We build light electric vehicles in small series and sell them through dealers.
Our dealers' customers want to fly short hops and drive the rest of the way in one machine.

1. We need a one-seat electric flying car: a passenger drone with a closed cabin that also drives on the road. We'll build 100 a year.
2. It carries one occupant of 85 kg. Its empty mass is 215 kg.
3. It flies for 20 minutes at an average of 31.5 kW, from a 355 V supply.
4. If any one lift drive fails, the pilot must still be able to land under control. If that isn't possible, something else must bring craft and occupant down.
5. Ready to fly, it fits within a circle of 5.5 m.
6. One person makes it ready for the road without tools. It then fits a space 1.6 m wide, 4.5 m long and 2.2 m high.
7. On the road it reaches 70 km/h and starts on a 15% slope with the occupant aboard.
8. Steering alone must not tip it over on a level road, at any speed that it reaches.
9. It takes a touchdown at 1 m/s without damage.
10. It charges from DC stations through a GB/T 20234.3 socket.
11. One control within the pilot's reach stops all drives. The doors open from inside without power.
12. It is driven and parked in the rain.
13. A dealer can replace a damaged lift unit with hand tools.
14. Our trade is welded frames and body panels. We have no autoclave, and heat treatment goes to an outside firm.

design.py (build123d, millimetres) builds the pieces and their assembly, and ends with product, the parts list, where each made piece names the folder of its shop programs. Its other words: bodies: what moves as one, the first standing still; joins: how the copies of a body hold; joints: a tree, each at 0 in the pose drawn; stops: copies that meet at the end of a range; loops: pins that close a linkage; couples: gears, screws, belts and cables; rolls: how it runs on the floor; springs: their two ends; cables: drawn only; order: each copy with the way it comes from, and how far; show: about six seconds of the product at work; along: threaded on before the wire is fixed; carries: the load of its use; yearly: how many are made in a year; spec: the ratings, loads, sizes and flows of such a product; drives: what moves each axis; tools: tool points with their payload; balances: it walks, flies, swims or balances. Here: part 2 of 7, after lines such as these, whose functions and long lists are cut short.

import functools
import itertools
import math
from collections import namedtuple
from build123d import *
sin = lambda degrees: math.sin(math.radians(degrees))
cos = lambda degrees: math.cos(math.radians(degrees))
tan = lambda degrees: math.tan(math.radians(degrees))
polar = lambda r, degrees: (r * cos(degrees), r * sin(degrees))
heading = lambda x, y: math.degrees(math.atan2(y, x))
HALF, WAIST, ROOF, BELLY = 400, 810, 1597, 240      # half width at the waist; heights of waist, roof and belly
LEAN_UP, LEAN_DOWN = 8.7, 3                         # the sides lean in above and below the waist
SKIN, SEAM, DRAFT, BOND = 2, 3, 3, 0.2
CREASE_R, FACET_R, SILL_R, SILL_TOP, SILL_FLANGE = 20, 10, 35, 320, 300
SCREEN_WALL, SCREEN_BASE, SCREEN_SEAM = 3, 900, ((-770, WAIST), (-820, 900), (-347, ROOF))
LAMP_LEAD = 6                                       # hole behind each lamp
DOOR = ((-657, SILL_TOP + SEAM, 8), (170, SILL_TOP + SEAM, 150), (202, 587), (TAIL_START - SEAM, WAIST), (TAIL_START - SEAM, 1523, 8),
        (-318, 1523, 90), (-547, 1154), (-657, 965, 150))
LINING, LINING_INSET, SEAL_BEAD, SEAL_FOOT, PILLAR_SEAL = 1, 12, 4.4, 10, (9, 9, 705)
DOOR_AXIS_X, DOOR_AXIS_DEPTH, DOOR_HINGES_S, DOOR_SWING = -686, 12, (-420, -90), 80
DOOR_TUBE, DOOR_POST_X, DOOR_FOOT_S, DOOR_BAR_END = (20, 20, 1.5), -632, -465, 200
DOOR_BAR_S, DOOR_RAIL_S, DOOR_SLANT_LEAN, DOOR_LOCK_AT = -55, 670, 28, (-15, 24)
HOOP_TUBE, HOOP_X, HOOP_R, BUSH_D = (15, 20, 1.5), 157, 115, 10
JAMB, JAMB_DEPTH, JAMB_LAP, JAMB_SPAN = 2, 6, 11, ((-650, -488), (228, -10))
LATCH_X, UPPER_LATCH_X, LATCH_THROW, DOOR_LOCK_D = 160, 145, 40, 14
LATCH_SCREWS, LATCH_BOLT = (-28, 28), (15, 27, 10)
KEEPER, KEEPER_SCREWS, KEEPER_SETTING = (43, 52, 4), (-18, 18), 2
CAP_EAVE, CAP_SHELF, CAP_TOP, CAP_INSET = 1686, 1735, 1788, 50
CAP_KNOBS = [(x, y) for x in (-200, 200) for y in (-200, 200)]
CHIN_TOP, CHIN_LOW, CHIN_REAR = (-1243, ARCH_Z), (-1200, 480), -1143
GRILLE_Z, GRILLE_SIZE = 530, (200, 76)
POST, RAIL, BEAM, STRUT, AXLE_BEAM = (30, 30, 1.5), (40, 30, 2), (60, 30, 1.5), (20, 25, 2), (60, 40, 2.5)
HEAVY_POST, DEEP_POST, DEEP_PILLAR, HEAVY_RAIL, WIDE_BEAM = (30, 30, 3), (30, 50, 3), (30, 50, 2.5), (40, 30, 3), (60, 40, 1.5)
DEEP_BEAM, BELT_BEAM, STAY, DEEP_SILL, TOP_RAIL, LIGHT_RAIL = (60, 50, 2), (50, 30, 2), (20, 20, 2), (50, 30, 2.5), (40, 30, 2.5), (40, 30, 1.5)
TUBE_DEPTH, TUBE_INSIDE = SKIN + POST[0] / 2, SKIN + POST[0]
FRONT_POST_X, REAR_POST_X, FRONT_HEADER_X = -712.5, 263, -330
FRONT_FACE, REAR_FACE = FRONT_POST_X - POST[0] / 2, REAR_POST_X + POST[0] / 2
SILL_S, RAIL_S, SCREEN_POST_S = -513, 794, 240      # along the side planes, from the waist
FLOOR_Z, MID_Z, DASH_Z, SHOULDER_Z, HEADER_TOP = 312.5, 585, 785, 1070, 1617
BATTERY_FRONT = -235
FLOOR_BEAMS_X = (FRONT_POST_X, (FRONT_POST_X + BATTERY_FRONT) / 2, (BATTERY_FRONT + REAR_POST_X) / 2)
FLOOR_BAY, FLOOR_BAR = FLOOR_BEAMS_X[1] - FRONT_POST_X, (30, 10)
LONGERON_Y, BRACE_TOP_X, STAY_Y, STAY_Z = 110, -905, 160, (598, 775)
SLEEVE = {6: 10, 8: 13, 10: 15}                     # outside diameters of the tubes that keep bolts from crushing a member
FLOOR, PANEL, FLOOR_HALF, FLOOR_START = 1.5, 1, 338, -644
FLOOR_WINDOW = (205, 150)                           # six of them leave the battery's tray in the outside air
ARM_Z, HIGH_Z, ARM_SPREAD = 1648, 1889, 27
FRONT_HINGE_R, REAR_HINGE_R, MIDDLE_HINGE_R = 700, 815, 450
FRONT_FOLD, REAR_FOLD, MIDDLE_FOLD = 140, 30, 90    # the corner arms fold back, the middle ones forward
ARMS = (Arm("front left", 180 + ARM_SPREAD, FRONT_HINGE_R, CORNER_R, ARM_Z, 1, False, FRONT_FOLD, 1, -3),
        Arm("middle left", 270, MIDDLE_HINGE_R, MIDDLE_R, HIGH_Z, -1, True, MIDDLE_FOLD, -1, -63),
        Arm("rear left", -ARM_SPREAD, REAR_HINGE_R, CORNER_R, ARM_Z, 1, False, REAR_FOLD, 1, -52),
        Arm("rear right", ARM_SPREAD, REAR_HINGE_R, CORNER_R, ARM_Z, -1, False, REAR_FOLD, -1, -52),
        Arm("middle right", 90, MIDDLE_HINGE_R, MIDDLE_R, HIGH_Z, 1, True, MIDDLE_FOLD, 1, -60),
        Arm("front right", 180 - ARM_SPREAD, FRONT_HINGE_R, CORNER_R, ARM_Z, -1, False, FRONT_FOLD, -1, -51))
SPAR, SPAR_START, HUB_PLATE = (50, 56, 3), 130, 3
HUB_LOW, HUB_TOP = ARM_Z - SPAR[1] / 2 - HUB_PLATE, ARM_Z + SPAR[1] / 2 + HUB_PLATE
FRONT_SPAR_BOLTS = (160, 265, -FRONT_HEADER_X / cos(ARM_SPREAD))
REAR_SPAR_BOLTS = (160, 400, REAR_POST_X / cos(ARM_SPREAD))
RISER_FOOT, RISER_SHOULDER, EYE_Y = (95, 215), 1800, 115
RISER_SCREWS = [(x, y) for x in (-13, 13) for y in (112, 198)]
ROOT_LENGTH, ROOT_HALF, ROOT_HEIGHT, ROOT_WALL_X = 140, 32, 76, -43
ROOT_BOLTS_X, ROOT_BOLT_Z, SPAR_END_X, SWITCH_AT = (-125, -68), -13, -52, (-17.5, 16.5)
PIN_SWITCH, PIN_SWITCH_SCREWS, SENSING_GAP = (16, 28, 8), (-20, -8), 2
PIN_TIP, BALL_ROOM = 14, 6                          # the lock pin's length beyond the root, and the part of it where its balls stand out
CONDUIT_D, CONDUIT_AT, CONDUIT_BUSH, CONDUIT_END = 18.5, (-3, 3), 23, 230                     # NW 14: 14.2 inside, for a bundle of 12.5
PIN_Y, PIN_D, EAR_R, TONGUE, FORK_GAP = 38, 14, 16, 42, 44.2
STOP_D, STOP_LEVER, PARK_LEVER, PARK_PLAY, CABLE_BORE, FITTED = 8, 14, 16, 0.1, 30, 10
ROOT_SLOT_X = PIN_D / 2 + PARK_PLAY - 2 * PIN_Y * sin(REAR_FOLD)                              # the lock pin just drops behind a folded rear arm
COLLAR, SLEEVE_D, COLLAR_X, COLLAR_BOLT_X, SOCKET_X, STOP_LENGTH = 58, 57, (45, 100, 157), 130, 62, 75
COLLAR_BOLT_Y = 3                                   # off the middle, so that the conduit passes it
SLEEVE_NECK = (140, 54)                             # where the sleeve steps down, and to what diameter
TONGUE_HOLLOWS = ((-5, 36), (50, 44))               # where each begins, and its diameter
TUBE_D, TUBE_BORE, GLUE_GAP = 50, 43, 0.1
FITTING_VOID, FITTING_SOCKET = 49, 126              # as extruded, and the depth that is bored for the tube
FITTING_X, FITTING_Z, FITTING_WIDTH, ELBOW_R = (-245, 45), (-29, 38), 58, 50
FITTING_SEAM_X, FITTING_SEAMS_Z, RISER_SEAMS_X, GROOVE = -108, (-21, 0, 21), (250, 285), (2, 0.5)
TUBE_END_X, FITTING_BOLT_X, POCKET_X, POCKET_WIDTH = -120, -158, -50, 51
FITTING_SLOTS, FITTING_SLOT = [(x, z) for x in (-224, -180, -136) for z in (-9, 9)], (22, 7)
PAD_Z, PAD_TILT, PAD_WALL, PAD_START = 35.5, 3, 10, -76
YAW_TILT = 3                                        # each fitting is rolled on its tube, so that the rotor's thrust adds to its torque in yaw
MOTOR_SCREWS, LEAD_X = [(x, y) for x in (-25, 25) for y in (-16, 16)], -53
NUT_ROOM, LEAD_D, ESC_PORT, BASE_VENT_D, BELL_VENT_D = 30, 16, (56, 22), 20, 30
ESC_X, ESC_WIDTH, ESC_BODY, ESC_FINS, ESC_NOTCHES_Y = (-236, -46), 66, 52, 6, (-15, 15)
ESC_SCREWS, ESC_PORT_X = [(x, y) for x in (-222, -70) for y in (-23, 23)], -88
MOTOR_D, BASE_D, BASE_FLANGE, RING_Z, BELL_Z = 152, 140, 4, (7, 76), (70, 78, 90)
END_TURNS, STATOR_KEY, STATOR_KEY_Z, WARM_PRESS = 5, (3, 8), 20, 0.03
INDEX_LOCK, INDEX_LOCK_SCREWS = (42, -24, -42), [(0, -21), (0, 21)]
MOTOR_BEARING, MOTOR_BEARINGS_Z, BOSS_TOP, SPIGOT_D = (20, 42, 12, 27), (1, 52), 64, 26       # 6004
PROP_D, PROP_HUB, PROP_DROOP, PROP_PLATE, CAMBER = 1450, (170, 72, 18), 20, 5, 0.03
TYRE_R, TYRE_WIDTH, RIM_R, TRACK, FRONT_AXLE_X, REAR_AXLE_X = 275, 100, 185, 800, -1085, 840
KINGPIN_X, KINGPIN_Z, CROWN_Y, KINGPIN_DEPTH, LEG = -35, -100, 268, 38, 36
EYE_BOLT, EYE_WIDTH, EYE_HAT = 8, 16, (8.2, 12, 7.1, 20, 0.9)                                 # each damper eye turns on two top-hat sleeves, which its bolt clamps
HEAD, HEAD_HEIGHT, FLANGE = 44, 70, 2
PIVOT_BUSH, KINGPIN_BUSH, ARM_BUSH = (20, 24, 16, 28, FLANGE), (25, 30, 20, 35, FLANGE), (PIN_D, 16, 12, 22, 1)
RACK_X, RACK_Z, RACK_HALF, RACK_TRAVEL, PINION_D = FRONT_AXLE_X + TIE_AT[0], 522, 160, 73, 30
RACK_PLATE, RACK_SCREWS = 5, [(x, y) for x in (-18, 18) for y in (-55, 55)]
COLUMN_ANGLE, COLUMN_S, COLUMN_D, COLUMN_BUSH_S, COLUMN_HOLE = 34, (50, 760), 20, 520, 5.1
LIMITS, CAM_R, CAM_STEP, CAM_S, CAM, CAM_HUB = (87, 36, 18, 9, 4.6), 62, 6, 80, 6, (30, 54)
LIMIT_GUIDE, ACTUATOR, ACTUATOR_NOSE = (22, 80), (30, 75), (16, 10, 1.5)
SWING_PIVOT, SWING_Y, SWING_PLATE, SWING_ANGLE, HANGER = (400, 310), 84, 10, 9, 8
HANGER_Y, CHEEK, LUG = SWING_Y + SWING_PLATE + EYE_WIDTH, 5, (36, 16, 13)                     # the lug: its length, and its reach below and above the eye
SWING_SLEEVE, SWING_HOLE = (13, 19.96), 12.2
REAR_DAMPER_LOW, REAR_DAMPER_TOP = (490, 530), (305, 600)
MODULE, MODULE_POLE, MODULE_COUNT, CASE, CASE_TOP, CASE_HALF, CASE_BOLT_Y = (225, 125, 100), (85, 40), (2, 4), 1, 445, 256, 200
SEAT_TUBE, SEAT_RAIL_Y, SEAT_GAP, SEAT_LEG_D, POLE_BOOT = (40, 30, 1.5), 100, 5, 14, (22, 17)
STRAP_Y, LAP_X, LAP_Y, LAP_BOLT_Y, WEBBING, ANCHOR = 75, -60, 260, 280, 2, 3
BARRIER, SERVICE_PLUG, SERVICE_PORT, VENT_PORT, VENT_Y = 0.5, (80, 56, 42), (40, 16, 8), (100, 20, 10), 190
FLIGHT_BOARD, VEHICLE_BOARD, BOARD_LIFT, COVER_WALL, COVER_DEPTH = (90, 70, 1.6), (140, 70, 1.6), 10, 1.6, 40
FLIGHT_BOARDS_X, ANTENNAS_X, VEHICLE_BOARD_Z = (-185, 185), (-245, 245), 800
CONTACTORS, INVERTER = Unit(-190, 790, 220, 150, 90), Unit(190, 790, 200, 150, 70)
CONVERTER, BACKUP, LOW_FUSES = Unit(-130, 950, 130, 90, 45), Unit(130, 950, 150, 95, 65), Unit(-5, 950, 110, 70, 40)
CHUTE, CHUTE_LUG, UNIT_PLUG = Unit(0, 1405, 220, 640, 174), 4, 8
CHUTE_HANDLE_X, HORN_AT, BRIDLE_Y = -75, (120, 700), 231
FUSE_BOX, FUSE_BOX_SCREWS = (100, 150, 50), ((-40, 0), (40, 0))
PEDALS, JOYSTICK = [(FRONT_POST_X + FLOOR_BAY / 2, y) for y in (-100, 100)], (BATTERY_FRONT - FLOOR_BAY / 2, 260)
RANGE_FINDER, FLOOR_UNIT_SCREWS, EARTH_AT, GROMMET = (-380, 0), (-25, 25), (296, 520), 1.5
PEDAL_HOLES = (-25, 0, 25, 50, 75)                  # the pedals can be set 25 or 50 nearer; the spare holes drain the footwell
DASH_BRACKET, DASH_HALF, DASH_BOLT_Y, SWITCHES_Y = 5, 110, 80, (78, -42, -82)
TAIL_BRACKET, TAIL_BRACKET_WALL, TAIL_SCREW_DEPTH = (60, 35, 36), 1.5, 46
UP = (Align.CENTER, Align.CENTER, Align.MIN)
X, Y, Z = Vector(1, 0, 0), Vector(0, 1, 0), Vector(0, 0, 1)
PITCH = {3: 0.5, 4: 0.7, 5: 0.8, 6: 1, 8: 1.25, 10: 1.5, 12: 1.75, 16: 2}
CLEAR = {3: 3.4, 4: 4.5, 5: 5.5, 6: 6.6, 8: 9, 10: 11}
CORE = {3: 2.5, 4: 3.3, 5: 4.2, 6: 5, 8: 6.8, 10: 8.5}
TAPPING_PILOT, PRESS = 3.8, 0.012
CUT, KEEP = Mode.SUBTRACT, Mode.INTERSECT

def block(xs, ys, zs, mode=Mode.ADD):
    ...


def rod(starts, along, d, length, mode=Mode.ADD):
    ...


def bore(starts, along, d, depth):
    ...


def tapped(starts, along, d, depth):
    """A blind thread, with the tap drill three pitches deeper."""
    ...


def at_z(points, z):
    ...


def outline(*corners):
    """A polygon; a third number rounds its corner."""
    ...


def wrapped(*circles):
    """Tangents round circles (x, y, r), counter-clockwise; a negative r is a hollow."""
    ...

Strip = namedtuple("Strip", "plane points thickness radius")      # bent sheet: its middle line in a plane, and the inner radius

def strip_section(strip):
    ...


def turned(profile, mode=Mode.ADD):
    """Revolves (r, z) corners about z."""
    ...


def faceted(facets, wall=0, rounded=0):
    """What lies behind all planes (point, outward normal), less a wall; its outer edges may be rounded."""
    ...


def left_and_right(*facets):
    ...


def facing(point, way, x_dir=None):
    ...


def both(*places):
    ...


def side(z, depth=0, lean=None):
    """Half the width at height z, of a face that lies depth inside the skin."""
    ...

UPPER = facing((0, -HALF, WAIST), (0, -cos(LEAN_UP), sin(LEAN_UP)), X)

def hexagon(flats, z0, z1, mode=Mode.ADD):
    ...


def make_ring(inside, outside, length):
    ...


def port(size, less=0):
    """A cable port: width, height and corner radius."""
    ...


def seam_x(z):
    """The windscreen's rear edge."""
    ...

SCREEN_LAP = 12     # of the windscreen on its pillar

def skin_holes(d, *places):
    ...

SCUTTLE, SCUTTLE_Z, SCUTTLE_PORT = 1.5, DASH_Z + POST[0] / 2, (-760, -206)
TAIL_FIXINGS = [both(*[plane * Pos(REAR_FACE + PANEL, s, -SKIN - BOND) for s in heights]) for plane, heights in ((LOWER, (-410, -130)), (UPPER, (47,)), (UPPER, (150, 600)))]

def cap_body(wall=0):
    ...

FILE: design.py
def make_cap_knob():
    with BuildPart() as p:
        turned([(0, -16), (3, -16), (3, 0), (14, 0), (14, 10), (9, 14), (9, 26, 8), (0, 26)])
    return p.part


def make_cap_pillar():
    """Hexagon spacer, M6 inside above and outside below."""
    with BuildPart() as p:
        hexagon(10, 0, CAP_SHELF - SKIN - HUB_TOP)
        rod([(0, 0, 0)], -Z, 6, 12)
        bore([(0, 0, CAP_SHELF - SKIN - HUB_TOP)], -Z, 6, 14)
    return p.part


def make_brow():
    """Closes the cap where it overhangs the windscreen."""
    with BuildPart() as p:
        rim = section(cap_body(SKIN + 0.1), Plane.XY.offset(ROOF + SKIN), mode=Mode.PRIVATE)
        extrude(rim.face(), SKIN, dir=-Z)
        split(bisect_by=Plane.YZ.offset(RAIL_START - 2), keep=Keep.BOTTOM)
        bore([(KEEL_LEAD_X, 0, ROOF)], Z, 6, SKIN)
    return p.part


KEEL = ((-640, ROOF - 4), (-605, 1524), (-598, 1524), (-533, ROOF - 4), (-533, ROOF), (-640, ROOF))
KEEL_LEAD_X = -608
KEEL_FACE = facing(((KEEL[0][0] + KEEL[1][0]) / 2, 0, (KEEL[0][1] + KEEL[1][1]) / 2), (KEEL[1][1] - KEEL[0][1], 0, KEEL[0][0] - KEEL[1][0]),
                   (KEEL[1][0] - KEEL[0][0], 0, KEEL[1][1] - KEEL[0][1]))


def make_keel():
    """The wedge that carries the marker lamp."""
    with BuildPart() as p:
        extrude(Plane.XZ * outline(*KEEL), 15, both=True)
        bore([(KEEL_LEAD_X, 0, ROOF)], -Z, 6, 34)
        with Locations(KEEL_FACE):
            Hole(2.5, 18)
    return p.part


CHIN_LEAN = (CHIN_LOW[0] - CHIN_TOP[0]) / (CHIN_TOP[1] - CHIN_LOW[1])
CHIN_FRONT = (CHIN_TOP[0], 0, CHIN_TOP[1]), (-1, 0, -CHIN_LEAN)
CHIN_CHEEK = (CHIN_TOP[0], -125, CHIN_TOP[1]), (-1, -0.6, -CHIN_LEAN)
GRILLE_AT = facing((CHIN_TOP[0] + (CHIN_TOP[1] - GRILLE_Z) * CHIN_LEAN, 0, GRILLE_Z), CHIN_FRONT[1], -Y)
NOSE_LAMP_AT = facing((CHIN_TOP[0] + 0.6 * 48 + 68 * CHIN_LEAN, -125 - 48, CHIN_TOP[1] - 68), CHIN_CHEEK[1], (-CHIN_LEAN, 0, 1))


@functools.cache
def chin_body(wall=0):
    facets = [CHIN_FRONT, ((CHIN_LOW[0], 0, CHIN_LOW[1]), (-0.65, 0, -1)), ((CHIN_TOP[0], 0, CHIN_TOP[1] + 12), (-tan(DRAFT), 0, 1)), ((CHIN_REAR + 20 + 2 * wall, 0, 0), (1, 0, 0)),
              *left_and_right(CHIN_CHEEK, ((-1192, -210, CHIN_TOP[1]), (-0.3, -1, -0.1)), ((CHIN_LOW[0], -135, CHIN_LOW[1]), (-0.7, -0.8, -0.8)))]
    return faceted(facets, wall, FACET_R)


def grille_opening():
    with BuildSketch(Plane.YZ) as s:
        with Locations((0, GRILLE_Z)):
            RectangleRounded(*GRILLE_SIZE, 8)
    return s.sketch


def make_chin():
    with BuildPart() as p:
        add(chin_body())
        add(chin_body(SKIN), mode=CUT)
        block((-1300, CHIN_REAR - BOND / 2), (-HALF, HALF), (0, CHIN_TOP[1] - 1), KEEP)
        extrude(grille_opening(), 1300, dir=-X, mode=CUT)
        skin_holes(LAMP_LEAD, *both(NOSE_LAMP_AT))
    return p.part


def make_chin_back():
    """Closes the chin against the axle beam."""
    with BuildPart() as p:
        rim = section(chin_body(), Plane.YZ.offset(CHIN_REAR), mode=Mode.PRIVATE)
        extrude(rim.face(), AXLE_X - AXLE_BEAM[1] / 2 - CHIN_REAR, dir=X)
        split(bisect_by=Plane.XY.offset(CHIN_TOP[1] - 1), keep=Keep.BOTTOM)
        with BuildSketch(Plane.YZ.offset(CHIN_REAR)):
            with Locations((0, GRILLE_Z - 20)):
                SlotOverall(GRILLE_SIZE[0], 50)
        extrude(amount=5, mode=CUT)
    return p.part


def make_grille():
    with BuildPart() as p:
        with BuildSketch():
            RectangleRounded(GRILLE_SIZE[0] + 24, GRILLE_SIZE[1] + 18, 6)
            with GridLocations(18, 26, 11, 3):
                Polygon((-6.5, 0), (0, -9.5), (6.5, 0), (0, 9.5), mode=CUT)
            with GridLocations(18, 26, 10, 2):
                Polygon((-6.5, 0), (0, -9.5), (6.5, 0), (0, 9.5), mode=CUT)
        extrude(amount=PANEL)
    return p.part


# ================================================================ frame
# cage, door frames, seat rails and swing frame are welded in T4 and aged to T6 in their jigs (8 h at 175 C): 170 MPa at the seams. With the pilot the cage's seams bear 50 MPa standing,
#   110 in a 0.7 g stop, 150 at 3 g on the wheels and 155 at 5 g on the bridle; the jambs, which gusset the door openings, and the bonded walls and glazing are a reserve
Member = namedtuple("Member", "size length start end holes", defaults=(0, 0, ()))      # along z; mitres across x; holes (z, way, d, offset)


@functools.cache
def make_member(member):
    w, h, wall = member.size
    with BuildPart() as p:
        with BuildSketch(Plane.XY.offset(-2 * w)):
            Rectangle(w, h)
            Rectangle(w - 2 * wall, h - 2 * wall, mode=CUT)
        extrude(amount=member.length + 4 * w)
        split(bisect_by=Plane((0, 0, 0), z_dir=(-tan(member.start), 0, 1)))
        split(bisect_by=Plane((0, 0, member.length), z_dir=(-tan(member.end), 0, 1)), keep=Keep.BOTTOM)
        for start, way, d in member_holes(member):
            bore([start], way, d, max(w, h))
    return p.part


def member_holes(member):
    w, h, _ = member.size
    return [((w / 2, off, z), -X, d) if way == "x" else ((off, h / 2, z), -Y, d) for z, way, d, off in member.holes]


def cross_member(size, z, holes=()):
    """Between the side frames at height z; holes are given from the middle."""
    half, lean = side(z, TUBE_INSIDE), LEAN_UP if z > WAIST else -LEAN_DOWN
    return Member(size, 2 * half, lean, -lean, tuple((half + y, way, d, 0) for y, way, d in holes))


def across(member, x, z):
    return facing((x, -member.length / 2, z), Y, Z)


KNEE = (LEAN_UP + LEAN_DOWN) / 2
KNEE_S, POST_FOOT_S, PILLAR_TOP_S = TUBE_DEPTH * tan(KNEE), SILL_S + DEEP_SILL[0] / 2, RAIL_S - RAIL[0] / 2
PILLAR_LEAN = heading((ROOF - SCREEN_BASE) / cos(LEAN_UP), SCREEN_SEAM[2][0] - SCREEN_SEAM[1][0])
PILLAR_FOOT_X = seam_x(WAIST + SCREEN_POST_S * cos(LEAN_UP) - SKIN * sin(LEAN_UP)) - SCREEN_LAP + POST[0] / 2 / cos(PILLAR_LEAN)
RAIL_START = PILLAR_FOOT_X - POST[0] / 2 / cos(PILLAR_LEAN) + (RAIL_S - SCREEN_POST_S) * tan(PILLAR_LEAN)
LEAF_SCREWS, ARM_SCREWS = (-21, 21), (-15, 15)
FLOOR_BEAM_Z, HEADER_Z = FLOOR_Z - RAIL[0] / 2, HEADER_TOP - RAIL[0] / 2
AXLE_X, KINGPIN_Y, HEAD_Z = FRONT_AXLE_X + KINGPIN_X, TRACK / 2 + KINGPIN_Z, TYRE_R + CROWN_Y + FLANGE
LONGERON_LOW = MID_Z - BEAM[0] / 2
BRACE_LEAN = heading(LONGERON_LOW - FLOOR_BEAM_Z, FRONT_FACE - BRACE_TOP_X)
pair = lambda y, way, d: ((-y, way, d), (y, way, d))

SILL_MITRE = 6                                      # keeps its lower rear corner off the tail's skin
SILL_TUBE = Member(DEEP_SILL, REAR_FACE - FRONT_FACE - DEEP_SILL[0] / 2 * tan(SILL_MITRE), end=SILL_MITRE)
ROOF_RAIL = Member(TOP_RAIL, REAR_FACE - RAIL_START, PILLAR_LEAN)
DOOR_TUBE_DEPTH, DOOR_HALF = SKIN + LINING + DOOR_TUBE[0] / 2, DOOR_TUBE[0] / 2
KEEPER_S, UPPER_KEEPER_S, POST_FACE = *[s + sum(LATCH_BOLT[:2]) / 2 for s in (DOOR_BAR_S, DOOR_RAIL_S)], REAR_FACE - DEEP_POST[1]
post = lambda size, d, heights: Member(size, -KNEE_S - POST_FOOT_S, 0, KNEE, tuple((s - POST_FOOT_S, "y", d, 0) for s in heights))
REAR_POST, HINGE_POST = post(DEEP_POST, TAPPING_PILOT, [KEEPER_S + k for k in KEEPER_SCREWS]), post(HEAVY_POST, BUSH_D, [s + k for s in DOOR_HINGES_S for k in LEAF_SCREWS])
SCREEN_POST = Member(HEAVY_POST, SCREEN_POST_S - KNEE_S, -KNEE)
REAR_PILLAR = Member(DEEP_PILLAR, PILLAR_TOP_S - KNEE_S, -KNEE, 0, tuple((UPPER_KEEPER_S + k - KNEE_S, "y", TAPPING_PILOT, 0) for k in KEEPER_SCREWS))
SCREEN_PILLAR = Member(HEAVY_POST, (PILLAR_TOP_S - SCREEN_POST_S) / cos(PILLAR_LEAN), PILLAR_LEAN, PILLAR_LEAN)
FLOOR_BEAM = cross_member(LIGHT_RAIL, FLOOR_BEAM_Z)
BATTERY_BEAM = cross_member(RAIL, FLOOR_BEAM_Z, pair(CASE_BOLT_Y, "x", SLEEVE[8]) + pair(SEAT_RAIL_Y, "x", SLEEVE[8]))
TAIL_BEAM = cross_member(HEAVY_RAIL, FLOOR_BEAM_Z, pair(CASE_BOLT_Y, "x", SLEEVE[8]) + pair(LAP_BOLT_Y, "x", SLEEVE[8]))
MID_BEAM, HANGER_BEAM = cross_member(BEAM, MID_Z), cross_member(DEEP_BEAM, MID_Z, pair(SEAT_RAIL_Y, "x", SLEEVE[8]))
DASH_BEAM = cross_member(POST, DASH_Z, pair(DASH_BOLT_Y, "x", SLEEVE[6]))
SHOULDER_BEAM = cross_member(BELT_BEAM, SHOULDER_Z, pair(STRAP_Y, "y", SLEEVE[8]))
FRONT_HEADER = cross_member(RAIL, HEADER_Z, pair(FRONT_SPAR_BOLTS[-1] * sin(ARM_SPREAD), "x", SLEEVE[10]))
REAR_HEADER = cross_member(RAIL, HEADER_Z, pair(REAR_SPAR_BOLTS[-1] * sin(ARM_SPREAD), "x", SLEEVE[10]) + pair(STRAP_Y, "y", SLEEVE[8]))
PINION_AT = facing((RACK_X - 22 * sin(COLUMN_ANGLE), 0, RACK_Z + 22 * cos(COLUMN_ANGLE)), (cos(COLUMN_ANGLE), 0, sin(COLUMN_ANGLE)), Y)
LIMITER_AT = facing((PINION_AT * Pos(0, 0, CAM_S)).position, Y, X)      # from the column's axis along the limiter's bolt
LONGERON_START = AXLE_X + AXLE_BEAM[1] / 2
LONGERON = Member(WIDE_BEAM, FRONT_FACE - LONGERON_START)
GUIDE_LONGERON = LONGERON._replace(holes=((LIMITER_AT.position.X - LONGERON_START, "y", LIMIT_GUIDE[0], LIMITER_AT.position.Z - MID_Z),))
BRACE = Member(STRUT, (LONGERON_LOW - FLOOR_BEAM_Z) / cos(BRACE_LEAN), 90 - BRACE_LEAN, -BRACE_LEAN)
FRONT_BEAM = Member(AXLE_BEAM, 2 * KINGPIN_Y - HEAD)
# the stays carry the axle beam from the top of the hinge posts
STAY_FOOT = Vector(AXLE_X + AXLE_BEAM[1] / 2, -STAY_Y, STAY_Z[0])
STAY_WAY = Vector(FRONT_FACE, -side(STAY_Z[1], TUBE_DEPTH + 2), STAY_Z[1]) - STAY_FOOT
NOSE_STAY = Member(STAY, STAY_WAY.length, *[STAY_WAY.get_angle(X)] * 2)
# each door has a closed frame of post, knee, slant, rail, stile, knee and bar, with a latch at the end of the bar and of the rail, and a hoop from post to bar round the lower window;
#   hinges and latches are screwed to bushes that are welded through both walls
DOOR_KNEE_S, DOOR_BAR_TOP = DOOR_TUBE_DEPTH * tan(KNEE), DOOR_BAR_S + DOOR_HALF
DOOR_POST = Member(DOOR_TUBE, -DOOR_KNEE_S - DOOR_FOOT_S, 0, KNEE, tuple((s + k - DOOR_FOOT_S, "x", BUSH_D, 0) for s in DOOR_HINGES_S for k in ARM_SCREWS))
DOOR_KNEE = Member(DOOR_TUBE, -DOOR_KNEE_S - DOOR_BAR_TOP, 0, KNEE)
DOOR_STILE = Member(DOOR_TUBE, DOOR_RAIL_S - DOOR_HALF - DOOR_KNEE_S, -KNEE)
DOOR_SLANT = Member(DOOR_TUBE, (DOOR_RAIL_S - DOOR_HALF + DOOR_BAR_TOP) / cos(DOOR_SLANT_LEAN), DOOR_SLANT_LEAN, DOOR_SLANT_LEAN)
DOOR_RAIL_START = DOOR_POST_X - DOOR_HALF / cos(DOOR_SLANT_LEAN) + (DOOR_RAIL_S + DOOR_BAR_TOP) * tan(DOOR_SLANT_LEAN)
DOOR_RAIL = Member(DOOR_TUBE, DOOR_BAR_END - DOOR_RAIL_START, DOOR_SLANT_LEAN, 0, tuple((UPPER_LATCH_X + k - DOOR_RAIL_START, "y", BUSH_D, 0) for k in LATCH_SCREWS))
DOOR_BAR_START = DOOR_POST_X + DOOR_TUBE[0] / 2
DOOR_BAR = Member(DOOR_TUBE, DOOR_BAR_END - DOOR_BAR_START, holes=tuple((LATCH_X + k - DOOR_BAR_START, "x", BUSH_D, 0) for k in LATCH_SCREWS))
HOOP_S = DOOR_FOOT_S + DOOR_HALF
HOOP = ((DOOR_BAR_START, HOOP_S), (HOOP_X, HOOP_S), (HOOP_X, DOOR_BAR_S - DOOR_HALF))


def make_door_hoop():
    width, depth, wall = HOOP_TUBE
    with BuildPart() as p:
        for less, mode in ((0, Mode.ADD), (wall, CUT)):
            extrude(strip_section(Strip(Plane.XY, HOOP, width - 2 * less, HOOP_R - width / 2 + less)), depth / 2 - less, both=True, mode=mode)
    return p.part


def make_tapped_bush(length):
    """Goes through both walls of a tube. Its two welds are dressed flush, and then it is drilled and tapped."""
    return make_ring(6, BUSH_D, length)


def jamb_band(inner, outer=None):
    """Along the door's lower and rear edge, between two distances inside it; without the outer one it reaches to sill and post."""
    (x0, s0), (x1, s1) = JAMB_SPAN
    edge = lambda inset: offset(outline(*[(x, (z - WAIST) / cos(LEAN_DOWN), *r) for x, z, *r in ((-800, DOOR[0][1]), *DOOR[1:4], (-800, WAIST))]), -inset, mode=Mode.PRIVATE)
    with BuildSketch() as s:
        add(outline((x0, s0), (x1, s0), (x1, s1), (x0, s1)))
        add(edge(inner), mode=CUT)
        if outer:
            add(edge(outer), mode=KEEP)
        add(outline((x0 - 1, s1 - 2), (x1 + 1, s1 - 2), (x1 + 1, 0), (x0 - 1, 0)), mode=CUT)
    return s.sketch


def make_jamb():
    """Welded on sill and rear post: a gusset for their corner, and the door's stop."""
    with BuildPart() as p:
        extrude(jamb_band(JAMB_LAP), JAMB / 2, both=True)
    return p.part


def make_jamb_seal():
    """Foam rubber, drawn free: the door's pane squeezes it by a third."""
    with BuildPart() as p:
        extrude(jamb_band(JAMB_LAP - 1, 1), JAMB_DEPTH / 2, both=True)
    return p.part


def spar(hinge, bolts):
    """7075; its sleeves are bonded in reamed holes through both walls."""
    return Member(SPAR, hinge + SPAR_END_X - SPAR_START, holes=(*[(r - SPAR_START, "y", SLEEVE[10], 0) for r in bolts], *[(hinge + x - SPAR_START, "x", SLEEVE[10], ROOT_BOLT_Z) for x in ROOT_BOLTS_X]))


FRONT_SPAR, REAR_SPAR = spar(FRONT_HINGE_R, FRONT_SPAR_BOLTS), spar(REAR_HINGE_R, REAR_SPAR_BOLTS)
CROSS_SPAR = Member(SPAR, 2 * RISER_FOOT[1], holes=tuple((RISER_FOOT[1] + s * y, "y", SLEEVE[10], x) for s in (-1, 1) for x, y in RISER_SCREWS))
upright = lambda plane, x, s, depth=TUBE_DEPTH: plane * facing((x, s, -depth), Y, Z)
lengthwise = lambda plane, x, s, depth=TUBE_DEPTH: plane * facing((x, s, -depth), X, Y)
slanted = lambda x, s, depth, lean: UPPER * facing((x, s, -depth), (sin(lean), cos(lean), 0), (cos(lean), -sin(lean), 0))


SLEEVE_WALL = {6: 1.5, 8: 2, 10: 2}
SPAR_SLEEVE, RISER_SLEEVE, ROOT_SLEEVE = ((inside, SLEEVE[10] - 0.05, length) for inside, length in ((FITTED, SPAR[1]), (CLEAR[10], SPAR[1]), (FITTED, SPAR[0])))


def make_sleeve(bolt, length):
    return make_ring(SLEEVE[bolt] - 2 * SLEEVE_WALL[bolt], SLEEVE[bolt], length)


FLOOR_BAR_LENGTH = FLOOR_BAY - RAIL[1]


def make_floor_bar():
    """Between two floor beams, under a pedal or the joystick."""
    with BuildPart() as p:
        Box(FLOOR_BAR_LENGTH, *FLOOR_BAR, align=UP)
        bore([(k, 0, 0) for k in PEDAL_HOLES], Z, CLEAR[5], FLOOR_BAR[1])
    return p.part


def make_steering_head():
    with BuildPart() as p:
        Box(HEAD, HEAD, HEAD_HEIGHT, align=UP)
        bore([(0, 0, 0)], Z, KINGPIN_BUSH[1], HEAD_HEIGHT)
        chamfer(p.edges().filter_by(GeomType.CIRCLE), 0.4)
    return p.part


def make_rack_plate():
    with BuildPart() as p:
        with BuildSketch():
            add(outline((-32, WIDE_BEAM[1] / 2 - LONGERON_Y), (32, WIDE_BEAM[1] / 2 - LONGERON_Y), (32, -41, 5), (-32, -41, 5)))
            with Locations(*RACK_SCREWS[::2]):
                Circle(CLEAR[8] / 2, mode=CUT)
        extrude(amount=RACK_PLATE)
    return p.part


def make_hanger():
    """Carries the swing arm's pivot and the rear damper; x and y are the vehicle's x and z."""
    (px, pz), (dx, dz), low, high = SWING_PIVOT, REAR_DAMPER_TOP, FLOOR_Z - RAIL[0] + 4, MID_Z + BEAM[0] / 2
    with BuildPart() as p:
        extrude(wrapped((REAR_FACE, low, 0), (px, pz, 24), (REAR_FACE + 62, 400, -30), (dx, dz, 15), (REAR_FACE, high, 0)), HANGER)
        bore([(px, pz, 0)], Z, SWING_HOLE, HANGER)
        bore([(dx, dz, 0)], Z, EYE_HAT[0], HANGER)
        bore([(*EARTH_AT, 0)], Z, 6, HANGER)
        bore([(325, 325, 0)], Z, 44, HANGER)
    return p.part


CHEEK_LOW = MID_Z - 20


def make_hanger_cheek():
    """With the hanger, a clevis for the damper's upper eye."""
    with BuildPart() as p:
        extrude(wrapped((REAR_FACE, CHEEK_LOW, 0), (*REAR_DAMPER_TOP, 15), (REAR_FACE, MID_Z + BEAM[0] / 2, 0)), CHEEK)
        bore([(*REAR_DAMPER_TOP, 0)], Z, EYE_HAT[0], CHEEK)
    return p.part


FLOOR_TOP = FLOOR_Z + FLOOR
CASE_BOLTS = [(x, y) for x in (BATTERY_FRONT, REAR_POST_X) for y in (-CASE_BOLT_Y, CASE_BOLT_Y)]
LAP_BOLTS = [(REAR_POST_X, y) for y in (-LAP_BOLT_Y, LAP_BOLT_Y)]
SEAT_LEGS, SEAT_STUDS = ([(x, y) for y in (-SEAT_RAIL_Y, SEAT_RAIL_Y)] for x in (BATTERY_FRONT, (POST_FACE + REAR_FACE) / 2))
unit_screws = lambda at: [(at[0] + k, at[1]) for k in FLOOR_UNIT_SCREWS]


def make_floor():
    with BuildPart() as p:
        with BuildSketch():
            add(outline((FLOOR_START, -FLOOR_HALF, 5), (REAR_FACE - 1, -FLOOR_HALF, 5), (REAR_FACE - 1, FLOOR_HALF, 5), (FLOOR_START, FLOOR_HALF, 5)))
            with Locations(*CASE_BOLTS, *LAP_BOLTS, *SEAT_LEGS):
                Circle(CLEAR[8] / 2 + 0.5, mode=CUT)
            with Locations(*[(x + k, y) for x, y in PEDALS for k in PEDAL_HOLES], *unit_screws(JOYSTICK), *unit_screws(RANGE_FINDER)):
                Circle(CLEAR[5] / 2, mode=CUT)
            with Locations(RANGE_FINDER):
                Circle(5, mode=CUT)
            with Locations((FLOOR_BEAMS_X[2], 0)), GridLocations(FLOOR_BEAMS_X[2] - BATTERY_FRONT, FLOOR_WINDOW[1] + 12, 2, 3):
                RectangleRounded(*FLOOR_WINDOW, 15, mode=CUT)
        extrude(amount=FLOOR)
    return p.part


FIREWALL_X, FIREWALL_SHEET = FRONT_POST_X + POST[0] / 2, 0.8
FIREWALL = Strip(Plane.XZ, [(FIREWALL_X + FIREWALL_SHEET / 2, SCUTTLE_Z - 1), (FIREWALL_X + FIREWALL_SHEET / 2, FLOOR_TOP + FIREWALL_SHEET / 2), (FLOOR_START + 12, FLOOR_TOP + FIREWALL_SHEET / 2)],
                 FIREWALL_SHEET, 1.5)
column_z = lambda x: PINION_AT.position.Z + (x - PINION_AT.position.X) * tan(COLUMN_ANGLE)
FIREWALL_PORT = (-200, 690)
ROUND_PORT, WIDE_PORT, BATTERY_PORT, HUB_PORT = (38, 38, 19), (90, 36, 18), (84, 16, 8), (54, 80, 10)


def make_firewall():
    low, high = FLOOR_HALF, side(SCUTTLE_Z, TUBE_INSIDE + 2)
    with BuildPart() as p:
        extrude(strip_section(FIREWALL), HALF, both=True)
        extrude(Plane.YZ * outline((-low, FLOOR_Z), (low, FLOOR_Z), (low, FLOOR_Z + 20), (high, SCUTTLE_Z), (-high, SCUTTLE_Z), (-low, FLOOR_Z + 20)), 1000, dir=-X, mode=KEEP)
        with BuildSketch(Plane.YZ.offset(FIREWALL_X)):
            with Locations((0, column_z(FIREWALL_X))):
                SlotOverall(38, 28, rotation=90)
            with Locations(FIREWALL_PORT):
                add(port(ROUND_PORT))
            with Locations(HORN_AT):
                Circle(CLEAR[6] / 2)
        extrude(amount=FIREWALL_SHEET, mode=CUT)
    return p.part


UNITS = (CONTACTORS, INVERTER, CONVERTER, BACKUP, LOW_FUSES)
unit_holes = lambda u: [(s * (u.width / 2 - 15), s * (u.height / 2 - 15)) for s in (-1, 1)]
CHUTE_BOLTS = [(y, z) for z in (SHOULDER_Z, HEADER_Z) for y in (-STRAP_Y, STRAP_Y)]
POWER_PORT, SIGNAL_PORT = (-200, CASE_TOP - 19), (0, 700)
BULKHEAD_PORTS = (POWER_PORT[0], POWER_PORT[1] + 4), SIGNAL_PORT
board_holes = lambda board: [(i * (board[0] / 2 - 5), j * (board[1] / 2 - 5)) for i in (-1, 1) for j in (-1, 1)]

def make_bulkhead():
    """x and y are the vehicle's y and z."""
    edge = [(side(z, SKIN + 8), z) for z in (FLOOR_Z - RAIL[0] + 4, WAIST, HEADER_TOP - 8)]
    with BuildPart() as p:
        with BuildSketch():
            add(outline(*edge, *[(-y, z) for y, z in edge[::-1]]))
            top, inner, outer = MID_Z + BEAM[0] / 2 + 8, HANGER_Y - EYE_WIDTH - CHEEK - 7, HANGER_Y + HANGER + 7
            for s in (-1, 1):      # round a hanger and its cheek
                slot = ((HANGER_Y - 7, BELLY), (outer, BELLY), (outer, top, 5), (inner, top, 5), (inner, CHEEK_LOW - 7, 5), (HANGER_Y - 7, CHEEK_LOW - 7))
                add(outline(*[(s * y, *rest) for y, *rest in slot[::s]]), mode=CUT)
            with Locations(*[(s * BRIDLE_Y, HEADER_TOP - RAIL[0] - 8) for s in (-1, 1)]):
                SlotOverall(26, 16, mode=CUT)
            with Locations(*CHUTE_BOLTS):
                Circle(CLEAR[8] / 2 + 0.5, mode=CUT)
            with Locations(*[(u.y + y, u.z + z) for u in UNITS for y, z in unit_holes(u)]):
                Circle(CLEAR[5] / 2, mode=CUT)
            with Locations(*[(y, VEHICLE_BOARD_Z + z) for y, z in board_holes(VEHICLE_BOARD)]):
                Circle(CLEAR[3] / 2, mode=CUT)
            with Locations((VENT_Y, POWER_PORT[1])):
                add(port(VENT_PORT), mode=CUT)
            with Locations((0, (SHOULDER_Z + HEADER_Z) / 2)):      # the parachute's canister closes this window
                RectangleRounded(CHUTE.width - 40, HEADER_Z - SHOULDER_Z - 110, 30, mode=CUT)
            with Locations(*BULKHEAD_PORTS):
                add(port(WIDE_PORT), mode=CUT)
            with Locations(*[tuple((f * Pos(0, 0, -TAIL_SCREW_DEPTH)).position)[1:] for panel in TAIL_FIXINGS for f in panel]):
                Circle(CLEAR[6] / 2 + 0.2, mode=CUT)
        extrude(amount=PANEL)
    return p.part


# ================================================================ roof hub
def spar_bolts(arm):
    return [polar(r, arm.angle) for r in (FRONT_SPAR_BOLTS if cos(arm.angle) < 0 else REAR_SPAR_BOLTS)]


CORNER_ARMS, MIDDLE_ARMS = [a for a in ARMS if not a.hangs], [a for a in ARMS if a.hangs]
RISER_HOLES = [(x, s * y) for s in (-1, 1) for x, y in RISER_SCREWS]
BOARD_SEATS = [(at + x, y) for at in FLIGHT_BOARDS_X for x, y in board_holes(FLIGHT_BOARD)]
SPAR_HOLES, HANDLE_SCREWS = [b for a in CORNER_ARMS for b in spar_bolts(a)], [(-20, 0), (20, 0)]
HUB_PORT_X = 85


def hub_outline():
    half = [(-350, 90, 40), (-352, 215, 20), (-225, 225, 20), (225, 225, 20), (262, 190, 20), (372, 225, 20), (396, 177, 12), (REAR_FACE - 2, 116, 3)]
    with BuildSketch() as s:
        add(outline(*half, *[(x, -y, r) for x, y, r in half[::-1]]))
        for sx in (-1, 1):
            for sy in (-1, 1):
                add(outline((sx * 42, sy * 88, 10), (sx * 205, sy * 168, 8), (sx * 160, sy * 200, 12), (sx * 42, sy * 200, 12)), mode=CUT)
        with Locations(*SPAR_HOLES):
            Circle(FITTED / 2, mode=CUT)
        with Locations(*RISER_HOLES):
            Circle(CLEAR[10] / 2, mode=CUT)
    return s.sketch


def make_lower_hub_plate():
    with BuildPart() as p:
        extrude(hub_outline(), HUB_PLATE)
        for s, far, half in ((-1, 300, 104), (1, 246, 84)):      # the flight boards are reached through these windows, from the seat
            extrude(outline((s * 120, -38, 12), (s * far, -half, 16), (s * far, half, 16), (s * 120, 38, 12)), HUB_PLATE, dir=Z, mode=CUT)
        bore([(CHUTE_HANDLE_X + x, y, 0) for x, y in HANDLE_SCREWS], Z, CLEAR[5], HUB_PLATE)
    return p.part


def make_upper_hub_plate():
    with BuildPart() as p:
        extrude(hub_outline(), HUB_PLATE)
        with BuildSketch():
            with Locations((-HUB_PORT_X, 0), (HUB_PORT_X, 0)):
                add(port(HUB_PORT))
            with Locations(*CAP_KNOBS):
                Circle(CLEAR[6] / 2)
            with Locations(*FUSE_BOX_SCREWS):
                Circle(CLEAR[5] / 2)
            with Locations(*BOARD_SEATS):
                Circle(CLEAR[3] / 2)
        extrude(amount=HUB_PLATE, mode=CUT)
    return p.part


# the riser: x along the arm, y up, z across
RISER_TIP, RISER_LOW, RISER_HIGH = MIDDLE_HINGE_R + SPAR_END_X, HIGH_Z - SPAR[1] / 2, HIGH_Z + SPAR[1] / 2
RISER_PORT, RISER_PORT_D, RISER_FLOOR, RISER_WALL = (192, 1858), 25, 4, 7
RISER_COVER = (1740, MIDDLE_HINGE_R - ROOT_LENGTH - 0.5)      # its lower and its outer edge


def riser_outline():
    return outline((RISER_FOOT[0], HUB_TOP), (RISER_FOOT[1], HUB_TOP), (RISER_FOOT[1], 1790, 12), (243, RISER_LOW, 12), (RISER_TIP, RISER_LOW), (RISER_TIP, RISER_HIGH),
                   (220, RISER_HIGH, 25), (167, 1885, 25), (138, RISER_SHOULDER, 11), (RISER_FOOT[0], RISER_SHOULDER))


def riser_pocket(hand):
    """The cable channel. In the tip it narrows to one side, and leaves the full width solid round the root's bolts."""
    (near, far), foot, wide, end = RISER_FOOT, HUB_TOP + 32, SPAR[1] / 2 - RISER_WALL, RISER_TIP + 20
    narrow = [(290, HIGH_Z + hand * wide, 9), (310, HIGH_Z + hand * 3, 9), (end, HIGH_Z + hand * 3)]
    below, above = (narrow, [(end, HIGH_Z - hand * wide)])[::-hand]
    return outline((near + 8, foot, 9), (near + 31, foot), (near + 31, HUB_TOP + 10, 9), (far - 31, HUB_TOP + 10, 9), (far - 31, foot), (far - 8, foot, 9), (far - 8, 1790), (237, HIGH_Z - wide, 20),
                   *below, *above[::-1], (222, HIGH_Z + wide, 20), (174, 1880, 20), (138, 1772, 10), (near + 8, 1772, 9))


def make_riser(hand):
    """Lifts a middle arm over the corner arms; its cable channel opens toward the tail, under a bonded cover."""
    face = hand * SPAR[0] / 2
    with BuildPart() as p:
        extrude(riser_outline(), SPAR[0] / 2, both=True)
        extrude(Pos(0, 0, face - hand * RISER_FLOOR) * riser_pocket(hand), SPAR[0], dir=-Z * hand, mode=CUT)
        bore([(MIDDLE_HINGE_R + x, HIGH_Z - hand * ROOT_BOLT_Z, -SPAR[0] / 2) for x in ROOT_BOLTS_X], Z, FITTED, SPAR[0])
        bore([(*RISER_PORT, -SPAR[0] / 2)], Z, RISER_PORT_D, SPAR[0])
        for x in RISER_SEAMS_X:
            block((x - GROOVE[0] / 2, x + GROOVE[0] / 2), (RISER_LOW - 5, RISER_HIGH + 5), (face - hand * GROOVE[1], face), CUT)
        block(RISER_SEAMS_X, (HIGH_Z - GROOVE[0] / 2, HIGH_Z + GROOVE[0] / 2), (face - hand * GROOVE[1], face), CUT)
        tapped([(y, HUB_TOP, x) for x, y in RISER_SCREWS], Y, 10, 21)
        tapped([(EYE_Y, RISER_SHOULDER, 0)], -Y, 8, 16)
    return p.part


def make_riser_cover():
    with BuildPart() as p:
        extrude(riser_outline(), PANEL)
        block((0, RISER_COVER[1]), (RISER_COVER[0], RISER_HIGH + 1), (0, PANEL), KEEP)
    return p.part


def make_riser_plug():
    """A blind grommet; its flange lies on z = 0, inside the channel."""
    with BuildPart() as p:
        r = RISER_PORT_D / 2
        turned([(0, 0), (r - 1.5, 0), (r - 1.5, -RISER_FLOOR), (r, -RISER_FLOOR), (r, 0), (r + 2, 0), (r + 2, 1.5), (0, 1.5)])
    return p.part


def make_lifting_eye():
    """DIN 580 M8."""
    with BuildPart() as p:
        turned([(0, -13), (4, -13), (4, 0), (10, 0), (10, 6), (4, 10), (4, 20), (0, 20)])
        with Locations(Pos(0, 0, 36) * Rot(90, 0, 0)):
            Torus(16, 3.5)
    return p.part


# ================================================================ folding arms
FLANK_TO = (COLLAR_X[0] + 1, COLLAR / 2 + 10 - PIN_Y)
FLANK = heading(*FLANK_TO) + math.degrees(math.acos((EAR_R + 10) / math.hypot(*FLANK_TO)))


def swung(point, about, degrees):
    x, y = point[0] - about[0], point[1] - about[1]
    return about[0] + x * cos(degrees) - y * sin(degrees), about[1] + x * sin(degrees) + y * cos(degrees)


PINS = [(0, PIN_Y), (0, -PIN_Y)]
# a folded tongue lies between a dowel at its flank and the lock pin at its back: in a park hole, or, on a rear arm, in its own hole
stop_at = lambda fold: swung((EAR_R + STOP_D / 2, PIN_Y - STOP_LEVER), PINS[0], FLANK + fold)
STOPS = [stop_at(fold) for fold in (REAR_FOLD, MIDDLE_FOLD, FRONT_FOLD)]
PARKS = [swung((-EAR_R - PIN_D / 2 - PARK_PLAY, PIN_Y - PARK_LEVER), PINS[0], fold) for fold in (MIDDLE_FOLD, FRONT_FOLD)]


def make_hinge_root():
    """x along the arm; the hinge pin stands at +y, the lock pin at -y."""
    top = ROOT_HEIGHT / 2
    with BuildPart() as p:
        extrude(wrapped((-ROOT_LENGTH, -ROOT_HALF, 0), (-55, -ROOT_HALF - 20, -20), (0, -PIN_Y, EAR_R), (EAR_R + 10, -6, -10), (*PARKS[0], 11), (*PARKS[1], 11), (*STOPS[0], 8), (*STOPS[1], 8),
                        (ROOT_SLOT_X, PIN_Y + 15, 0), (-56, ROOT_HALF + 20, -20), (-ROOT_LENGTH, ROOT_HALF, 0)), top, both=True)
        fork = SPAR[0] / 2 + 0.1
        extrude(outline((-200, -fork), (ROOT_WALL_X, -fork, 8.5), (ROOT_WALL_X, fork, 8.5), (-200, fork)), top, both=True, mode=CUT)
        extrude(Plane.XZ * outline((ROOT_SLOT_X, -FORK_GAP / 2), (50, -FORK_GAP / 2), (50, FORK_GAP / 2), (ROOT_SLOT_X, FORK_GAP / 2)), 100, both=True, mode=CUT)
        bore(at_z(PINS + PARKS, -top), Z, PIN_D, ROOT_HEIGHT)
        bore(at_z(STOPS, -top), Z, STOP_D, ROOT_HEIGHT)
        bore([(x, -ROOT_HALF, ROOT_BOLT_Z) for x in ROOT_BOLTS_X], Y, FITTED, 2 * ROOT_HALF)
        bore([(ROOT_SLOT_X, *CONDUIT_AT)], -X, CONDUIT_BUSH, 28)
        bore([(ROOT_SLOT_X, *SWITCH_AT)], -X, 8, 28)
        for s in (-1, 1):      # the pin switch sits on whichever face is below, and the lanyard's screw on the other
            tapped([(0, y, s * top) for y in PIN_SWITCH_SCREWS], -Z * s, 3, 9.5)
    return p.part


def tongue_blank():
    """From above; its nose is the stop of the open arm."""
    start, _, end = COLLAR_X
    return wrapped((end + 1, COLLAR / 2, 0), (start + 1, COLLAR / 2 + 10, -10), (0, PIN_Y, EAR_R), (-EAR_R - 10, 6, -10), (ROOT_SLOT_X, -11, 0), (ROOT_SLOT_X, -PIN_Y - 6, 0), (0, -PIN_Y, EAR_R),
                   (start + 1, -COLLAR / 2 - 10, -10), (end + 1, -COLLAR / 2, 0))


def make_hinge_tongue():
    start, step, end = COLLAR_X
    with BuildPart() as p:
        extrude(tongue_blank(), COLLAR / 2, both=True)
        for s in (-1, 1):
            block((-50, start), (-60, 60), (s * TONGUE / 2, s * COLLAR), CUT)
        split(bisect_by=Plane.YZ.offset(step), keep=Keep.BOTTOM)
        rod([(step, 0, 0)], X, SLEEVE_D, SLEEVE_NECK[0] - step)
        rod([(step, 0, 0)], X, SLEEVE_NECK[1], end - step)
        bore([(SOCKET_X, 0, 0)], X, TUBE_D + 2 * GLUE_GAP, end)
        for x, d in ((-40, CABLE_BORE), *TONGUE_HOLLOWS):
            bore([(x, 0, 0)], X, d, end)
        bore(at_z(PINS[:1], -TONGUE / 2), Z, ARM_BUSH[1], TONGUE)
        bore(at_z(PINS[1:], -TONGUE / 2), Z, PIN_D, TONGUE)
        bore([(COLLAR_BOLT_X, COLLAR_BOLT_Y, -COLLAR / 2)], Z, CLEAR[6], COLLAR)
    return p.part


def threaded_end(pin):
    """Corners of the thread, which ends in a relief, or runs out under a washer."""
    d, length, shank = pin.thread, pin.thread_length, pin.steps[0][0]
    root, relief = d / 2 - 0.75 * PITCH[d], 2 * PITCH[d]
    neck = [(d / 2, 0)] if pin.washer else [(d / 2, -relief), (root, -relief), (root, 0)]
    return [(0, -length), (root, -length), (d / 2, d / 2 - root - length), *neck, (shank / 2 - 0.5, 0), (shank / 2, 0.5)]


# steps: (diameter, z where it ends), from the thread's shoulder at z = 0; flats for a spanner: (across, length); hollow from the head: (diameter, depth); a thread in the tip: (size, depth)
Pin = namedtuple("Pin", "thread thread_length steps washer bore flats hollow tip", defaults=(False, 0, None, None, None))
# the hinge pin is short of the fork, so that its lock nut takes the end play out of the bushes
HINGE_PIN = Pin(10, 15, ((PIN_D - 0.02, ROOT_HEIGHT - 0.5), (22, ROOT_HEIGHT + 4.5)), flats=(18, 5))
ROTOR_SHAFT = Pin(16, 24, ((20, BOSS_TOP - 2), (20.04, BELL_Z[2] - 2), (SPIGOT_D - 0.03, BELL_Z[2] + PROP_HUB[2] + PROP_PLATE - 2)), bore=CORE[10], hollow=(12, 95), tip=(10, 12))


def pin_profile(pin):
    corners, z = threaded_end(pin), None
    for d, end in pin.steps:
        if z is not None and d / 2 - corners[-1][0] < 0.1:      # a taper leads up to a press seat
            corners[-1] = (corners[-1][0], z - 0.2)
        corners += [(d / 2, z)] * (z is not None) + [(d / 2, end)]
        z = end
    r = corners.pop()[0]
    return corners + [(r, z - 0.5), (r - 0.5, z), (0, z)]


@functools.cache
def make_pin(pin):
    with BuildPart() as p:
        turned(pin_profile(pin))
        head, end = pin.steps[-1]
        if pin.bore:
            Hole(pin.bore / 2)
        if pin.hollow:
            bore([(0, 0, end)], -Z, *pin.hollow)
        if pin.tip:
            bore([(0, 0, -pin.thread_length)], Z, *pin.tip)
        for s in (-1, 1) if pin.flats else ():
            block((-head, head), (s * pin.flats[0] / 2, s * head), (end - pin.flats[1], end), CUT)
    return p.part


def make_lock_pin():
    """Ball lock pin with a button head; its balls aren't drawn."""
    with BuildPart() as p:
        turned([(0, -ROOT_HEIGHT - PIN_TIP), (5.5, -ROOT_HEIGHT - PIN_TIP), (PIN_D / 2 - 0.03, 2 - ROOT_HEIGHT - PIN_TIP), (PIN_D / 2 - 0.03, 0), (12, 0), (12, 5), (8, 8), (8, 22), (13, 26), (13, 32, 3), (5, 32), (5, 37), (0, 37)])
    return p.part


def make_lock_switch():
    """Inductive, M8 x 1: sees the tongue on its stop. A rear arm is parked by its pin in the same hole, so this switch is in series with the pin switch."""
    with BuildPart() as p:
        rod([(0, 0, 0)], -Z, 8, 22)
    return p.part


def make_pin_switch():
    """Inductive, on spacers under the root, below the lock pin's balls: it sees the tip only when the pin is fully home. In the root's x and y."""
    (width, length, height), face = PIN_SWITCH, PIN_D / 2 + SENSING_GAP - PIN_Y
    with BuildPart() as p:
        block((-width / 2, width / 2), (face, face + length), (-height, 0))
        bore([(0, y, 0) for y in PIN_SWITCH_SCREWS], -Z, CLEAR[3], height)
    return p.part


def make_arm_tube(arm):
    """Its outer cross hole sets the roll of the fitting."""
    length, across = arm.reach + TUBE_END_X - arm.hinge - SOCKET_X, Vector(0, *polar(1, YAW_TILT * arm.hand))
    with BuildPart() as p:
        rod([(0, 0, 0)], X, TUBE_D, length)
        bore([(0, 0, 0)], X, TUBE_BORE, length)
        bore([(COLLAR_BOLT_X - SOCKET_X, arm.turn * COLLAR_BOLT_Y, -TUBE_D)], Z, CLEAR[6], 2 * TUBE_D)
        bore([X * (length + FITTING_BOLT_X - TUBE_END_X) - across * TUBE_D], across, CLEAR[6], 2 * TUBE_D)
    return p.part


PAD = Pos(0, 0, PAD_Z) * Rot(0, -PAD_TILT, 0)       # the motor leans toward the cabin
FITTING_SECTION = [(s * FITTING_WIDTH / 2, z, 3) for s, z in ((-1, FITTING_Z[0]), (1, FITTING_Z[0]), (1, FITTING_Z[1]), (-1, FITTING_Z[1]))]


def elbow_outline(inset=0):
    (x0, x1), (z0, z1) = FITTING_X, FITTING_Z
    return outline((x0, z0 + inset), (x1 - inset, z0 + inset, ELBOW_R - inset), (x1 - inset, z1), (x0, z1))


def fitting_pocket():
    half = POCKET_WIDTH / 2
    return PAD * Pos(0, 0, -PAD_WALL) * outline((POCKET_X, -half, 10.5), (100, -half), (100, half), (POCKET_X, half, 10.5))


def make_end_fitting():
    """Cut from an extrusion; x along the arm from the motor's axis, z toward the motor."""
    with BuildPart() as p:
        extrude(Plane.YZ.offset(FITTING_X[0]) * outline(*FITTING_SECTION), FITTING_X[1] - FITTING_X[0])
        bore([(FITTING_X[0], 0, 0)], X, FITTING_VOID, 400)
        bore([(FITTING_X[0], 0, 0)], X, TUBE_D + 2 * GLUE_GAP, FITTING_SOCKET)
        extrude(Plane.XZ * elbow_outline(), FITTING_WIDTH, both=True, mode=KEEP)
        block((FITTING_X[0], PAD_START), (-50, 50), (FITTING_WIDTH / 2, 50), CUT)
        extrude(PAD * outline((-100, -50), (100, -50), (100, 50), (-100, 50)), 20, mode=CUT)
        for s in (-1, 1):      # the seams on the flanks
            flank = (s * (FITTING_WIDTH / 2 - GROOVE[1]), s * FITTING_WIDTH)
            block((FITTING_SEAM_X - GROOVE[0] / 2, FITTING_SEAM_X + GROOVE[0] / 2), flank, FITTING_Z, CUT)
            for z in FITTING_SEAMS_Z:
                block((FITTING_X[0], FITTING_SEAM_X), flank, (z - GROOVE[0] / 2, z + GROOVE[0] / 2), CUT)
        extrude(fitting_pocket(), -100, mode=CUT)
        with BuildSketch(PAD):
            Circle(NUT_ROOM / 2)
            with Locations(*MOTOR_SCREWS):
                Circle(CLEAR[8] / 2)
            with Locations((LEAD_X, 0)):
                Circle(LEAD_D / 2)
            with Locations(*INDEX_LOCK_SCREWS):
                Circle(2)
        extrude(amount=-PAD_WALL - 12, mode=CUT)
        with BuildSketch(Plane.XZ):
            with Locations(*FITTING_SLOTS):
                SlotOverall(*FITTING_SLOT)
            with Locations((FITTING_BOLT_X, 0)):
                Circle(CLEAR[6] / 2)
        extrude(amount=FITTING_WIDTH, both=True, mode=CUT)
        with BuildSketch(Plane.XY.offset(FITTING_Z[0])):
            with Locations((ESC_PORT_X, 0)):
                SlotOverall(*ESC_PORT)
        extrude(amount=12, mode=CUT)
        tapped(at_z(ESC_SCREWS, FITTING_Z[0]), Z, 4, 10)
    return p.part


def make_elbow_cap():
    half = POCKET_WIDTH / 2 - 0.1
    with BuildPart() as p:
        extrude(Plane.XZ * elbow_outline(), half, both=True)
        extrude(Plane.XZ * elbow_outline(3), half, both=True, mode=CUT)
        block((POCKET_X + 12, 100), (-half, half), (FITTING_Z[0], PAD_Z - PAD_WALL + 2), KEEP)
    return p.part


def make_controller():
    top = FITTING_Z[0]
    with BuildPart() as p:
        block(ESC_X, (-ESC_WIDTH / 2, ESC_WIDTH / 2), (top - ESC_BODY, top))
        fillet(p.edges().filter_by(Axis.Z), 4)
        with Locations((sum(ESC_X) / 2, 0, top - ESC_BODY - ESC_FINS / 2)), GridLocations(12, 0, 11, 1):
            Box(5, ESC_WIDTH, ESC_FINS)
        with Locations(*[(ESC_X[1], y, top - ESC_BODY) for y in ESC_NOTCHES_Y]):
            Box(4, 3, 16, mode=CUT)
        bore(at_z(ESC_SCREWS, top), -Z, CLEAR[4], ESC_BODY)
    return p.part


# ================================================================ lift motors, their insides
# the outer rings go into the heated base with retaining compound, and stay tight to 80 C; the bearings have C4 play, which that fit leaves open when cold
SEAT_D, SHOULDER_D = MOTOR_BEARING[1] - WARM_PRESS, MOTOR_BEARING[1] - 5
